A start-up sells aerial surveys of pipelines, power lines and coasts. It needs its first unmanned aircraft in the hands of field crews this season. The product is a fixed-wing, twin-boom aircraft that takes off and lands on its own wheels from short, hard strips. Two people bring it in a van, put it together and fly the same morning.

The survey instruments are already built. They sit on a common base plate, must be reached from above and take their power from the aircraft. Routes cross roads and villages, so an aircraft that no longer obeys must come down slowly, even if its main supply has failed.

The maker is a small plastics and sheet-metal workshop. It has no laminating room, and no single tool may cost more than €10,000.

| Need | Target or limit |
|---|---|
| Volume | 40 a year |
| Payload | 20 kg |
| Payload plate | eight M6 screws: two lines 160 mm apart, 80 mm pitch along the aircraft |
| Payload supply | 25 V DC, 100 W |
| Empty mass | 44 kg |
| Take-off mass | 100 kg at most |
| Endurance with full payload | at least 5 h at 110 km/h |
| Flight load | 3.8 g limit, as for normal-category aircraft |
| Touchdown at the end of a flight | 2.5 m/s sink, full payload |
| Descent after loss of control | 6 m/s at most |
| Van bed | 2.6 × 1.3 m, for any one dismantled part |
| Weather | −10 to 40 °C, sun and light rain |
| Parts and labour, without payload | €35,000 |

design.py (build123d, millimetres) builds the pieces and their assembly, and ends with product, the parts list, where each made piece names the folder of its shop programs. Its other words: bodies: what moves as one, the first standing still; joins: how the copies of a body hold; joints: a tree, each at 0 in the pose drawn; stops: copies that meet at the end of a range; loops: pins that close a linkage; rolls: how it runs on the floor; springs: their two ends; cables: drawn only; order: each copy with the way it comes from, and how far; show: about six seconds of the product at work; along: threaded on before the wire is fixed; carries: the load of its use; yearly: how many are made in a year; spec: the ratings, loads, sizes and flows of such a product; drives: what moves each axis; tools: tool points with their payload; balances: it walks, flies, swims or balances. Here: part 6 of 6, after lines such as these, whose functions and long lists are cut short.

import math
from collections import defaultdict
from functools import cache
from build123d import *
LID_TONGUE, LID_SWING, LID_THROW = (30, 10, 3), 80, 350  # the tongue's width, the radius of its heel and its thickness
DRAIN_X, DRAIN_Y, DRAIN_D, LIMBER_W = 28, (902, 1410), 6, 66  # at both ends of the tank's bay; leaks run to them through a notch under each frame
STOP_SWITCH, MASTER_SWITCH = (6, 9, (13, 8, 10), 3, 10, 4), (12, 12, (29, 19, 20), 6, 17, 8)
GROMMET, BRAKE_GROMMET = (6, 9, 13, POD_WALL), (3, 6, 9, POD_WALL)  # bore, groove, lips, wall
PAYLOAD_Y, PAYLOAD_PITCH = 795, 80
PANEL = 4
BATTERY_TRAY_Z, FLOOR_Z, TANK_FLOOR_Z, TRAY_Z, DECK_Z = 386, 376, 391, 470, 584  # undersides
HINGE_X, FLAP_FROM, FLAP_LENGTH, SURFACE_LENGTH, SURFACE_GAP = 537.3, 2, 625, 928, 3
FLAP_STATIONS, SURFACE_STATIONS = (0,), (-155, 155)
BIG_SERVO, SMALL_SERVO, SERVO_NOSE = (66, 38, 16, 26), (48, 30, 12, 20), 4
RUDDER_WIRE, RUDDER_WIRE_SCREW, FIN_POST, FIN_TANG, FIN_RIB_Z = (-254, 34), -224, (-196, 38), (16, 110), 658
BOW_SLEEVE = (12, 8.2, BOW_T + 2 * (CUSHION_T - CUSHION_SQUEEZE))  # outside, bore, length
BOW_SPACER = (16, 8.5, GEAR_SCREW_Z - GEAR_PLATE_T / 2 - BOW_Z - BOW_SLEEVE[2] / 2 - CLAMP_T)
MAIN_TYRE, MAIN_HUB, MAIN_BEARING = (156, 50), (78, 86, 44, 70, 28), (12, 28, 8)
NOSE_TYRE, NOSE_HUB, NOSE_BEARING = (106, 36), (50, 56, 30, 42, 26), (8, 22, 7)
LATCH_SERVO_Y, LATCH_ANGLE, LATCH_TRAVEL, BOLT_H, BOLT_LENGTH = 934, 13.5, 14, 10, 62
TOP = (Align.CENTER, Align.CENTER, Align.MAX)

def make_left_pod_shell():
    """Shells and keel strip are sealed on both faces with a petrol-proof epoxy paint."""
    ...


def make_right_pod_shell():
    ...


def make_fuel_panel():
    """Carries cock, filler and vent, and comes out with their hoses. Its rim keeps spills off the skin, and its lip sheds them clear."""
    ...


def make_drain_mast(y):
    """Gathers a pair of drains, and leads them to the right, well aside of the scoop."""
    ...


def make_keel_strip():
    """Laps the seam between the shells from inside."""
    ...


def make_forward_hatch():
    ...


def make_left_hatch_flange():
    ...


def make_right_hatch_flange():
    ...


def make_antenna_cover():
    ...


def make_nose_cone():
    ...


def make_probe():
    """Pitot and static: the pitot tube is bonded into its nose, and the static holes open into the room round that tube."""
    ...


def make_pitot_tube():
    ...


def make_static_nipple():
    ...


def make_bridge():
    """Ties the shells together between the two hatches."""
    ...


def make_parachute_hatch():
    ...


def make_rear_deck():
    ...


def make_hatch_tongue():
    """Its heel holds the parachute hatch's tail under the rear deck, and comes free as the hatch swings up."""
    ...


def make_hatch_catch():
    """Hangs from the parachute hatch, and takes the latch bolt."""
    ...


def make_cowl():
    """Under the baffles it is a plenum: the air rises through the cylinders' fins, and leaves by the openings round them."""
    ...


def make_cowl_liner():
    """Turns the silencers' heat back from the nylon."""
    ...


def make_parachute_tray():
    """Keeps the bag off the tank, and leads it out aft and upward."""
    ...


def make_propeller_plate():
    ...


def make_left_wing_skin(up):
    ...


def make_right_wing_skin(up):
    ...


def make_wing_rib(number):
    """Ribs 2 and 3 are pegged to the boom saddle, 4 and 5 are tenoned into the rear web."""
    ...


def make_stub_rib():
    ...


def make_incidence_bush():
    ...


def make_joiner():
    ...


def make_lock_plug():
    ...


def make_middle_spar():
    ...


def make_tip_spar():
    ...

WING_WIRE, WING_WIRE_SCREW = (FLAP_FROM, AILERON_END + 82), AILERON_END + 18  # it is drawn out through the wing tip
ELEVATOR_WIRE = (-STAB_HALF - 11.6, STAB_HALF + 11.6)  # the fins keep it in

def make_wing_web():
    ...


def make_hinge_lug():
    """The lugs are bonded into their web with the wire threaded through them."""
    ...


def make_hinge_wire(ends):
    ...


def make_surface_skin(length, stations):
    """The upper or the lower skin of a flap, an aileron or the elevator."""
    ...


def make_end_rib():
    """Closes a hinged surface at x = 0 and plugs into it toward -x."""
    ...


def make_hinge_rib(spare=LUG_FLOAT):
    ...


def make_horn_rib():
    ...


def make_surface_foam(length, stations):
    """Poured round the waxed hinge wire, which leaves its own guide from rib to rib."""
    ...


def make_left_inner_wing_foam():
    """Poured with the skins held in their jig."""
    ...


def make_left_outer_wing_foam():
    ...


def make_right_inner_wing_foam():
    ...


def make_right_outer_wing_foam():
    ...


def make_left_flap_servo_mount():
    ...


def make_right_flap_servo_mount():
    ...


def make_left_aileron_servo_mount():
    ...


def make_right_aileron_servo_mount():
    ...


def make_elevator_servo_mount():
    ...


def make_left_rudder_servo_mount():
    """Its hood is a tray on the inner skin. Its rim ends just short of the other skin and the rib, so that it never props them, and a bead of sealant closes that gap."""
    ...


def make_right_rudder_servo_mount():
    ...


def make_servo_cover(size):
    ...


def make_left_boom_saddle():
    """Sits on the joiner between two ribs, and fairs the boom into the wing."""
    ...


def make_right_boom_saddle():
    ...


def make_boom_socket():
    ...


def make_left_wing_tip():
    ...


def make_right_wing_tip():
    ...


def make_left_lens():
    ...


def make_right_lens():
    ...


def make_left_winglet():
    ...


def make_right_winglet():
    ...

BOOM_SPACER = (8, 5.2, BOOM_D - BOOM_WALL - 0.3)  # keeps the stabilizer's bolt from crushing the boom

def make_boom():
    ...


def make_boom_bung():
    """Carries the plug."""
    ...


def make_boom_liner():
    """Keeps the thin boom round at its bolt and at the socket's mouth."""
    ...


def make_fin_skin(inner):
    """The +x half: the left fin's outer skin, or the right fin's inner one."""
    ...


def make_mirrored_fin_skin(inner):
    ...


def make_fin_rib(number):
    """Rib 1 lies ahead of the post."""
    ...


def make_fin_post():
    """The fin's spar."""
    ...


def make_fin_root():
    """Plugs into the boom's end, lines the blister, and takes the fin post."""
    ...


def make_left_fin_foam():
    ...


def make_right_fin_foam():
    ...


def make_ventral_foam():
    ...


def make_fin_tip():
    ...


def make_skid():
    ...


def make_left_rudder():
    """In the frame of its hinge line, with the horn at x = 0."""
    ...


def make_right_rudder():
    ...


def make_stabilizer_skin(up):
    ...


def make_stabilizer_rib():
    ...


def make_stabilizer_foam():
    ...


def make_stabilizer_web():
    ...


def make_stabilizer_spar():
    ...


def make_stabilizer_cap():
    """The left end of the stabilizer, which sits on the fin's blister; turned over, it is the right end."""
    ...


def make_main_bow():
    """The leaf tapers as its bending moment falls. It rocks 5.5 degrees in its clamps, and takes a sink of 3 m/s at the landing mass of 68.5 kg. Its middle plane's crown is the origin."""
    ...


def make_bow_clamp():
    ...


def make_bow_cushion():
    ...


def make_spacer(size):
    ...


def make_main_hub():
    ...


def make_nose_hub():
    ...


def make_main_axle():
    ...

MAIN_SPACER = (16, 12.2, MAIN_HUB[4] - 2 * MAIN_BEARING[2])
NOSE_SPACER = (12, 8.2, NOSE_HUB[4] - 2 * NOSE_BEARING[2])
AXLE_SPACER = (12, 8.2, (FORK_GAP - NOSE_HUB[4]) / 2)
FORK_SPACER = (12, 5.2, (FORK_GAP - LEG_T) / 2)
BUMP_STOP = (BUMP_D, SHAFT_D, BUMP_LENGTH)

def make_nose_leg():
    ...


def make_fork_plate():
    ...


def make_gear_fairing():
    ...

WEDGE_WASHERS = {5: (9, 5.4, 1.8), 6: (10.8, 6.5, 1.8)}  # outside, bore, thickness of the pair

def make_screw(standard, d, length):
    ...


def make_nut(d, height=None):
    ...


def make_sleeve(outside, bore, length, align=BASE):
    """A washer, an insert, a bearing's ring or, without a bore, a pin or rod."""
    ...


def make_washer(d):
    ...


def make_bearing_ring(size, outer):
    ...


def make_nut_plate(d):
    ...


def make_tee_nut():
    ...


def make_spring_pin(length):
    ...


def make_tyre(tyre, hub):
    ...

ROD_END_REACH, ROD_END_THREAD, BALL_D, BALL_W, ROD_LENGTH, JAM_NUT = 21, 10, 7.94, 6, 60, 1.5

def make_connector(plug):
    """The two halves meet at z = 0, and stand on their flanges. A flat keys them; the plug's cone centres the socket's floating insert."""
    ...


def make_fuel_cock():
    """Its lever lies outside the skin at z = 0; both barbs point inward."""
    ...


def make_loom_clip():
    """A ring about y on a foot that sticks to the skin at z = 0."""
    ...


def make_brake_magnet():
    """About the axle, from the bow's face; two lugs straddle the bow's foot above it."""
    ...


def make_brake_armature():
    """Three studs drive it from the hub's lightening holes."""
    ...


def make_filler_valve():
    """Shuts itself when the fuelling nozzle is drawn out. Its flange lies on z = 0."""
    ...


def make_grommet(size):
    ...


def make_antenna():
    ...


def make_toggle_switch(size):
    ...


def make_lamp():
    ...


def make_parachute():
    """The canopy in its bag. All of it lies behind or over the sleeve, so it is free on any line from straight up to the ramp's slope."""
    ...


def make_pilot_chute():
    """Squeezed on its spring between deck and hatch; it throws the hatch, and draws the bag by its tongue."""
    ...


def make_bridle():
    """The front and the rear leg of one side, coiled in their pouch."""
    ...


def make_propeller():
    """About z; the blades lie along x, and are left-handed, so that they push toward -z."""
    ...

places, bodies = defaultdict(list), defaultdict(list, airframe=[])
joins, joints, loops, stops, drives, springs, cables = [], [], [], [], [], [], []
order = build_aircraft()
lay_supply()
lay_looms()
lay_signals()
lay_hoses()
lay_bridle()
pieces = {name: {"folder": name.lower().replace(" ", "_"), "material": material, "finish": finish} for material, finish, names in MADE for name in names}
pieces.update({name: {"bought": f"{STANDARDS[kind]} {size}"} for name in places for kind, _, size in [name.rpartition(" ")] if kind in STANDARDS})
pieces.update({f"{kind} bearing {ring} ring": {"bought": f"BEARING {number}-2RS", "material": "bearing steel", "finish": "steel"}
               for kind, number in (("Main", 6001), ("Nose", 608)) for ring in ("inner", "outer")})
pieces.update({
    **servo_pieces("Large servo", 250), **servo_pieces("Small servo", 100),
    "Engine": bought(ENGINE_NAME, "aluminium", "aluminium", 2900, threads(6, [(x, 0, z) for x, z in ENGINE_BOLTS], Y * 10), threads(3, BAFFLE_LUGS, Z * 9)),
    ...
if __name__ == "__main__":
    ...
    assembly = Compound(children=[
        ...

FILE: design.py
        *[place * make_keel_strip() for place in places["Keel strip"]],  # Keel strip
        *[place * make_left_pod_shell() for place in places["Left pod shell"]],  # Left pod shell
        *[place * make_left_hatch_flange() for place in places["Left hatch flange"]],  # Left hatch flange
        *[place * make_stub_rib() for place in places["Stub rib"]],  # Stub rib
        *[place * make_incidence_bush() for place in places["Incidence bush"]],  # Incidence bush
        *[place * make_connector(False) for place in places["Socket"]],  # Socket
        *[place * make_bridge() for place in places["Bridge"]],  # Bridge
        *[place * make_nose_cone() for place in places["Nose cone"]],  # Nose cone
        *[place * make_right_pod_shell() for place in places["Right pod shell"]],  # Right pod shell
        *[place * make_right_hatch_flange() for place in places["Right hatch flange"]],  # Right hatch flange
        *[place * make_toggle_switch(STOP_SWITCH) for place in places["Stop switch"]],  # Stop switch
        *[place * make_toggle_switch(MASTER_SWITCH) for place in places["Master switch"]],  # Master switch
        *[place * make_filler_valve() for place in places["Filler valve"]],  # Filler valve
        *[place * make_fuel_cock() for place in places["Fuel cock"]],  # Fuel cock
        *[place * make_loom_clip() for place in places["Loom clip"]],  # Loom clip
        *[place * make_grommet(BRAKE_GROMMET) for place in places["Small grommet"]],  # Small grommet
        *[place * make_grommet(GROMMET) for place in places["Grommet"]],  # Grommet
        *[place * make_probe() for place in places["Probe"]],  # Probe

        *[place * make_pitot_tube() for place in places["Pitot tube"]],  # Pitot tube
        *[place * make_static_nipple() for place in places["Static nipple"]],  # Static nipple
        *[place * make_fuel_panel() for place in places["Fuel panel"]],  # Fuel panel
        *[place * make_drain_mast(DRAIN_Y[0]) for place in places["Front drain mast"]],  # Front drain mast
        *[place * make_drain_mast(DRAIN_Y[1]) for place in places["Rear drain mast"]],  # Rear drain mast
        *[place * make_gear_fairing() for place in places["Gear fairing"]],  # Gear fairing
        *[place * make_cowl() for place in places["Cowl"]],  # Cowl
        *[place * make_cowl_liner() for place in places["Cowl liner"]],  # Cowl liner
        *[place * make_propeller() for place in places["Propeller"]],  # Propeller
        *[place * make_propeller_plate() for place in places["Propeller plate"]],  # Propeller plate
        *[place * make_spacer(BOW_SPACER) for place in places["Bow spacer"]],  # Bow spacer
        *[place * make_spacer(BOW_SLEEVE) for place in places["Bow sleeve"]],  # Bow sleeve
        *[place * make_bow_clamp() for place in places["Bow clamp"]],  # Bow clamp
        *[place * make_bow_cushion() for place in places["Bow cushion"]],  # Bow cushion
        *[place * make_main_bow() for place in places["Main bow"]],  # Main bow
        *[place * make_brake_magnet() for place in places["Brake magnet"]],  # Brake magnet
        *[place * make_brake_armature() for place in places["Brake armature"]],  # Brake armature
        *[place * make_main_axle() for place in places["Main axle"]],  # Main axle
        *[place * make_main_hub() for place in places["Main hub"]],  # Main hub
        *[place * make_spacer(MAIN_SPACER) for place in places["Main bearing spacer"]],  # Main bearing spacer
        *[place * make_bearing_ring(MAIN_BEARING, True) for place in places["Main bearing outer ring"]],  # Main bearing outer ring
        *[place * make_bearing_ring(MAIN_BEARING, False) for place in places["Main bearing inner ring"]],  # Main bearing inner ring
        *[place * make_tyre(MAIN_TYRE, MAIN_HUB) for place in places["Main tyre"]],  # Main tyre
        *[place * make_nose_leg() for place in places["Nose leg"]],  # Nose leg
        *[place * make_spacer(FORK_SPACER) for place in places["Fork spacer"]],  # Fork spacer
        *[place * make_fork_plate() for place in places["Fork plate"]],  # Fork plate
        *[place * make_nose_hub() for place in places["Nose hub"]],  # Nose hub
        *[place * make_spacer(NOSE_SPACER) for place in places["Nose bearing spacer"]],  # Nose bearing spacer
        *[place * make_bearing_ring(NOSE_BEARING, True) for place in places["Nose bearing outer ring"]],  # Nose bearing outer ring
        *[place * make_bearing_ring(NOSE_BEARING, False) for place in places["Nose bearing inner ring"]],  # Nose bearing inner ring
        *[place * make_tyre(NOSE_TYRE, NOSE_HUB) for place in places["Nose tyre"]],  # Nose tyre
        *[place * make_spacer(AXLE_SPACER) for place in places["Axle spacer"]],  # Axle spacer
        *[place * make_sleeve(*BUMP_STOP) for place in places["Bump stop"]],  # Bump stop
        *[place * make_joiner() for place in places["Joiner"]],  # Joiner
        *[place * make_lock_plug() for place in places["Lock plug"]],  # Lock plug
        *[place * make_middle_spar() for place in places["Middle spar"]],  # Middle spar
        *[place * make_tip_spar() for place in places["Tip spar"]],  # Tip spar
        *[place * make_wing_rib(1) for place in places["Wing rib 1"]],  # Wing rib 1
        *[place * make_wing_rib(2) for place in places["Wing rib 2"]],  # Wing rib 2
        *[place * make_wing_rib(3) for place in places["Wing rib 3"]],  # Wing rib 3
        *[place * make_left_boom_saddle() for place in places["Left boom saddle"]],  # Left boom saddle
        *[place * make_wing_rib(4) for place in places["Wing rib 4"]],  # Wing rib 4
        *[place * make_wing_rib(5) for place in places["Wing rib 5"]],  # Wing rib 5
        *[place * make_boom_socket() for place in places["Boom socket"]],  # Boom socket
        *[place * make_connector(True) for place in places["Plug"]],  # Plug
        *[place * make_wing_web() for place in places["Wing web"]],  # Wing web
        *[place * make_hinge_lug() for place in places["Hinge lug"]],  # Hinge lug
        *[place * make_left_wing_skin(-1) for place in places["Left lower wing skin"]],  # Left lower wing skin
        *[place * make_left_flap_servo_mount() for place in places["Left flap servo mount"]],  # Left flap servo mount
        *[place * make_left_aileron_servo_mount() for place in places["Left aileron servo mount"]],  # Left aileron servo mount
        *[place * make_left_wing_skin(1) for place in places["Left upper wing skin"]],  # Left upper wing skin
        *[place * make_left_inner_wing_foam() for place in places["Left inner wing foam"]],  # Left inner wing foam
        *[place * make_left_outer_wing_foam() for place in places["Left outer wing foam"]],  # Left outer wing foam
        *[place * make_surface_skin(FLAP_LENGTH, FLAP_STATIONS) for place in places["Flap skin"]],  # Flap skin
        *[place * make_surface_foam(FLAP_LENGTH, FLAP_STATIONS) for place in places["Flap foam"]],  # Flap foam
        *[place * make_horn_rib() for place in places["Horn rib"]],  # Horn rib
        *[place * make_end_rib() for place in places["End rib"]],  # End rib
        *[place * make_surface_skin(SURFACE_LENGTH, SURFACE_STATIONS) for place in places["Aileron skin"]],  # Aileron skin
        *[place * make_surface_foam(SURFACE_LENGTH, SURFACE_STATIONS) for place in places["Aileron foam"]],  # Aileron foam
        *[place * make_hinge_rib() for place in places["Hinge rib"]],  # Hinge rib
        *[place * make_servo_cover(BIG_SERVO) for place in places["Large servo cover"]],  # Large servo cover
        *[place * make_left_wing_tip() for place in places["Left wing tip"]],  # Left wing tip
        *[place * make_lamp() for place in places["Red lamp"]],  # Red lamp
        *[place * make_left_lens() for place in places["Left lens"]],  # Left lens
        *[place * make_left_winglet() for place in places["Left winglet"]],  # Left winglet
        *[place * make_hinge_wire(WING_WIRE) for place in places["Wing hinge wire"]],  # Wing hinge wire
        *[place * make_right_boom_saddle() for place in places["Right boom saddle"]],  # Right boom saddle
        *[place * make_right_wing_skin(-1) for place in places["Right lower wing skin"]],  # Right lower wing skin
        *[place * make_right_flap_servo_mount() for place in places["Right flap servo mount"]],  # Right flap servo mount
        *[place * make_right_aileron_servo_mount() for place in places["Right aileron servo mount"]],  # Right aileron servo mount
        *[place * make_right_wing_skin(1) for place in places["Right upper wing skin"]],  # Right upper wing skin
        *[place * make_right_inner_wing_foam() for place in places["Right inner wing foam"]],  # Right inner wing foam
        *[place * make_right_outer_wing_foam() for place in places["Right outer wing foam"]],  # Right outer wing foam
        *[place * make_right_wing_tip() for place in places["Right wing tip"]],  # Right wing tip
        *[place * make_lamp() for place in places["Green lamp"]],  # Green lamp
        *[place * make_right_lens() for place in places["Right lens"]],  # Right lens
        *[place * make_right_winglet() for place in places["Right winglet"]],  # Right winglet
        *[place * make_stabilizer_spar() for place in places["Stabilizer spar"]],  # Stabilizer spar
        *[place * make_stabilizer_rib() for place in places["Stabilizer rib"]],  # Stabilizer rib
        *[place * make_stabilizer_web() for place in places["Stabilizer web"]],  # Stabilizer web
        *[place * make_stabilizer_skin(-1) for place in places["Lower stabilizer skin"]],  # Lower stabilizer skin
        *[place * make_elevator_servo_mount() for place in places["Elevator servo mount"]],  # Elevator servo mount
        *[place * make_stabilizer_skin(1) for place in places["Upper stabilizer skin"]],  # Upper stabilizer skin
        *[place * make_stabilizer_foam() for place in places["Stabilizer foam"]],  # Stabilizer foam
        *[place * make_hinge_wire(ELEVATOR_WIRE) for place in places["Elevator hinge wire"]],  # Elevator hinge wire
        *[place * make_stabilizer_cap() for place in places["Stabilizer cap"]],  # Stabilizer cap
        *[place * make_fin_skin(False) for place in places["Left outer fin skin"]],  # Left outer fin skin
        *[place * make_boom() for place in places["Boom"]],  # Boom
        *[place * make_boom_liner() for place in places["Boom liner"]],  # Boom liner
        *[place * make_boom_bung() for place in places["Boom bung"]],  # Boom bung
        *[place * make_fin_root() for place in places["Fin root"]],  # Fin root
        *[place * make_fin_rib(1) for place in places["Fin rib 1"]],  # Fin rib 1
        *[place * make_fin_rib(2) for place in places["Fin rib 2"]],  # Fin rib 2
        *[place * make_fin_post() for place in places["Fin post"]],  # Fin post
        *[place * make_mirrored_fin_skin(True) for place in places["Left inner fin skin"]],  # Left inner fin skin
        *[place * make_left_rudder_servo_mount() for place in places["Left rudder servo mount"]],  # Left rudder servo mount
        *[place * make_left_fin_foam() for place in places["Left fin foam"]],  # Left fin foam
        *[place * make_ventral_foam() for place in places["Ventral foam"]],  # Ventral foam
        *[place * make_left_rudder() for place in places["Left rudder"]],  # Left rudder
        *[place * make_fin_tip() for place in places["Fin tip"]],  # Fin tip
        *[place * make_hinge_wire(RUDDER_WIRE) for place in places["Rudder hinge wire"]],  # Rudder hinge wire
        *[place * make_skid() for place in places["Skid"]],  # Skid
        *[place * make_servo_cover(SMALL_SERVO) for place in places["Small servo cover"]],  # Small servo cover
        *[place * make_sleeve(*BOOM_SPACER) for place in places["Boom spacer"]],  # Boom spacer
        *[place * make_mirrored_fin_skin(False) for place in places["Right outer fin skin"]],  # Right outer fin skin
        *[place * make_fin_skin(True) for place in places["Right inner fin skin"]],  # Right inner fin skin
        *[place * make_right_rudder_servo_mount() for place in places["Right rudder servo mount"]],  # Right rudder servo mount
        *[place * make_right_fin_foam() for place in places["Right fin foam"]],  # Right fin foam
        *[place * make_right_rudder() for place in places["Right rudder"]],  # Right rudder
        *[place * make_hatch_catch() for place in places["Hatch catch"]],  # Hatch catch
        *[place * make_parachute() for place in places["Parachute"]],  # Parachute
        *[place * make_parachute_tray() for place in places["Parachute tray"]],  # Parachute tray
        *[place * make_pilot_chute() for place in places["Pilot chute"]],  # Pilot chute
        *[place * make_bridle() for place in places["Bridle"]],  # Bridle
        *[place * make_parachute_hatch() for place in places["Parachute hatch"]],  # Parachute hatch
        *[place * make_hatch_tongue() for place in places["Hatch tongue"]],  # Hatch tongue
        *[place * make_rear_deck() for place in places["Rear deck"]],  # Rear deck
        *[place * make_forward_hatch() for place in places["Forward hatch"]],  # Forward hatch
        *[place * make_antenna_cover() for place in places["Antenna cover"]],  # Antenna cover
        *[place * make_antenna() for place in places["Antenna"]],  # Antenna
        *[place * make_screw("ISO7380", 3, 5) for place in places["Button screw M3x5"]],  # Button screw M3x5
        *[place * make_screw("ISO7380", 3, 6) for place in places["Button screw M3x6"]],  # Button screw M3x6
        *[place * make_screw("ISO7380", 3, 8) for place in places["Button screw M3x8"]],  # Button screw M3x8
        *[place * make_screw("ISO7380", 3, 12) for place in places["Button screw M3x12"]],  # Button screw M3x12
        *[place * make_screw("ISO7380", 3, 14) for place in places["Button screw M3x14"]],  # Button screw M3x14
        *[place * make_screw("ISO7380", 4, 8) for place in places["Button screw M4x8"]],  # Button screw M4x8
        *[place * make_screw("ISO7380", 4, 10) for place in places["Button screw M4x10"]],  # Button screw M4x10
        *[place * make_screw("ISO7380", 5, 12) for place in places["Button screw M5x12"]],  # Button screw M5x12
        *[place * make_screw("ISO7380", 5, 16) for place in places["Button screw M5x16"]],  # Button screw M5x16
        *[place * make_screw("ISO7380", 6, 12) for place in places["Button screw M6x12"]],  # Button screw M6x12
        *[place * make_screw("ISO4762", 3, 8) for place in places["Cap screw M3x8"]],  # Cap screw M3x8
        *[place * make_screw("ISO4762", 3, 10) for place in places["Cap screw M3x10"]],  # Cap screw M3x10
        *[place * make_screw("ISO4762", 3, 14) for place in places["Cap screw M3x14"]],  # Cap screw M3x14
        *[place * make_screw("ISO4762", 3, 16) for place in places["Cap screw M3x16"]],  # Cap screw M3x16
        *[place * make_screw("ISO4762", 3, 20) for place in places["Cap screw M3x20"]],  # Cap screw M3x20
        *[place * make_screw("ISO4762", 5, 16) for place in places["Cap screw M5x16"]],  # Cap screw M5x16
        *[place * make_screw("ISO4762", 5, 20) for place in places["Cap screw M5x20"]],  # Cap screw M5x20
        *[place * make_screw("ISO4762", 5, 45) for place in places["Cap screw M5x45"]],  # Cap screw M5x45
        *[place * make_screw("ISO4762", 5, 60) for place in places["Cap screw M5x60"]],  # Cap screw M5x60
        *[place * make_screw("ISO4762", 6, 16) for place in places["Cap screw M6x16"]],  # Cap screw M6x16
        *[place * make_screw("ISO4762", 6, 70) for place in places["Cap screw M6x70"]],  # Cap screw M6x70
        *[place * make_screw("ISO4762", 8, 20) for place in places["Cap screw M8x20"]],  # Cap screw M8x20
        *[place * make_screw("ISO4762", 8, 60) for place in places["Cap screw M8x60"]],  # Cap screw M8x60
        *[place * make_sleeve(3, 0, 16) for place in places["Dowel 3x16"]],  # Dowel 3x16
        *[place * make_sleeve(10, 0, 24) for place in places["Dowel 10x24"]],  # Dowel 10x24
        *[place * make_sleeve(4, 3, 5, TOP) for place in places["Insert M3x5"]],  # Insert M3x5
        *[place * make_sleeve(5, 4, 6, TOP) for place in places["Insert M4x6"]],  # Insert M4x6
        *[place * make_sleeve(6, 5, 8, TOP) for place in places["Insert M5x8"]],  # Insert M5x8
        *[place * make_nut(3, JAM_NUT) for place in places["Jam nut M3"]],  # Jam nut M3
        *[place * make_nut(6, 3) for place in places["Jam nut M6x0.75"]],  # Jam nut M6x0.75
        *[place * make_nut(12, 6) for place in places["Jam nut M12x1"]],  # Jam nut M12x1
        *[place * make_nut(3) for place in places["Lock nut M3"]],  # Lock nut M3
        *[place * make_nut(5) for place in places["Lock nut M5"]],  # Lock nut M5
        *[place * make_nut(6) for place in places["Lock nut M6"]],  # Lock nut M6
        *[place * make_nut(8) for place in places["Lock nut M8"]],  # Lock nut M8
        *[place * make_nut(10) for place in places["Lock nut M10"]],  # Lock nut M10
        *[place * make_nut(16) for place in places["Foot nut M16"]],  # Foot nut M16
        *[place * make_nut_plate(4) for place in places["Nut plate M4"]],  # Nut plate M4
        *[place * make_nut_plate(6) for place in places["Nut plate M6"]],  # Nut plate M6
        *[place * make_sleeve(3, 0, 5, TOP) for place in places["Set screw M3x5"]],  # Set screw M3x5
        *[place * make_spring_pin(24) for place in places["Spring pin 4x24"]],  # Spring pin 4x24
        *[place * make_spring_pin(30) for place in places["Spring pin 4x30"]],  # Spring pin 4x30
        *[place * make_tee_nut() for place in places["Tee nut"]],  # Tee nut
        *[place * make_washer(3) for place in places["Washer M3"]],  # Washer M3
        *[place * make_washer(5) for place in places["Washer M5"]],  # Washer M5
        *[place * make_washer(6) for place in places["Washer M6"]],  # Washer M6
        *[place * make_washer(8) for place in places["Washer M8"]],  # Washer M8
        *[place * make_washer(10) for place in places["Washer M10"]],  # Washer M10
        *[place * make_washer(16) for place in places["Washer M16"]],  # Washer M16
        *[place * make_sleeve(*WEDGE_WASHERS[5]) for place in places["Wedge washer M5"]],  # Wedge washer M5
        *[place * make_sleeve(*WEDGE_WASHERS[6]) for place in places["Wedge washer M6"]],  # Wedge washer M6
    ])

product = {
    "name": "Twin-boom pusher UAV",
    "yearly": 40,
    "pieces": pieces,
    "bodies": dict(bodies),
    # Screws that have no locking nut or washer are set with threadlocker, which is no join here
    "joins": joins,
    "joints": joints,
    "stops": stops,
    "loops": loops,
    "springs": springs,
    # A servo is rated at the joint that its rod moves one to one, the latch's at the end of its arm
    "drives": drives,
    # 25 V bus on the power board: generator and regulator (16 A), and two 6S packs (25 A each, charged on the ground) behind the master switch; each source has its diodes.
    # Left and right servos, a 10 A fuse each: flap, aileron and rudder (3 A, 3 A, 1.5 A at stall), through the root and boom plugs. Each servo has its own driver and encoder, and CAN in its cable; the board terminates the pair.
    # Elevator, 5 A fuse: 3 A at stall, on poles of its own in the right plugs. Lamps, 0.5 A fuse: on poles of their own in both root plugs.
    # Pod servos, 7.5 A fuse: steering and throttle (3 A, 1.5 A). Payload, 10 A fuse: its converter holds 25 V, and has a free socket at its rear. Brakes, 3 A fuse: two coils of 0.5 A, on a transistor that the autopilot pulses.
    # Avionics, 3 A fuse: autopilot, and from it radio, altimeter, satellite antenna and the header tank's level switch.
    # Termination, 5 A fuse: the unit has its own cell, receiver and whip. It feeds the second Hall sensor, passes its pulses to the autopilot, and alone feeds and commands the propeller's brake (0.5 A) and the latch servo.
    # On an order, or without the autopilot's heartbeat, it opens its contact and sets the brake; when the pulses have ceased it draws the latch, and holds the brake on. Should they go on for 4 s, it draws all the same, and the steel bridle takes the blow.
    # The brake's 5 N m and the dead engine's 2 N m stand against 3.5 N m from the air at 35 m/s, and 6.6 N m at top speed.
    # Ignition, 2 A fuse: runs only while the stop switch and the contacts of autopilot and termination unit are all closed; the first Hall sensor times it, and two shielded leads reach the plugs.
    "cables": cables,
    "order": order,
    "rolls": {"along": [0, -1, 0], "wheels": [["nose wheel", "Nose tyre-1"], ["left wheel", "Main tyre-1"], ["right wheel", "Main tyre-2"]]},
    "tools": [{"on": "Payload floor-1", "at": [0, PAYLOAD_Y, FLOOR_Z + PANEL], "payload_kg": 20}],
    "carries": [{"on": ["Payload floor-1"], "newtons": 200}, {"on": ["Fuel tank-1"], "newtons": 220}],
    "balances": True,
    "show": [
        {"move": {"left aileron": -20, "right aileron": 15, "elevator": -25, "left rudder": 25, "right rudder": -25, "steering": 25, "propeller": 360}, "seconds": 1.2},
        {"move": {"left aileron": 15, "right aileron": -20, "elevator": 25, "left rudder": -25, "right rudder": 25, "steering": -25, "propeller": 1080}, "seconds": 1.2, "steady": True},
        {"move": {"left aileron": 0, "right aileron": 0, "elevator": 0, "left rudder": 0, "right rudder": 0, "steering": 0, "left flap": 20, "right flap": 20, "throttle": 80,
                  "propeller": 2160}, "seconds": 1, "steady": True},
        {"move": {"roll": 1500, "elevator": -15, "propeller": 5040}, "seconds": 2, "steady": True},
        {"move": {"throttle": 0, "latch": LATCH_TRAVEL, "propeller": 5400}, "seconds": 0.6},
        {"move": {"parachute hatch.turn": LID_SWING}, "seconds": 0.4},
        {"move": {"parachute hatch.slide": LID_THROW}, "seconds": 0.4},
    ],
    # The trim weight flies with up to 8 kg of payload; from 14 kg the packs go to their rear station. So loaded, it balances at 18 to 37% of the mean chord, whatever the fuel.
    # The axles lie 83 mm behind the rearmost of these points. It stays on its nose wheel with hatch and packs out, or hatch and trim weight; with no payload aboard, packs and weight are never out together.
    "spec": {"grams": 44000, "size": [4600, 3055, 942], "volts": 25},
}
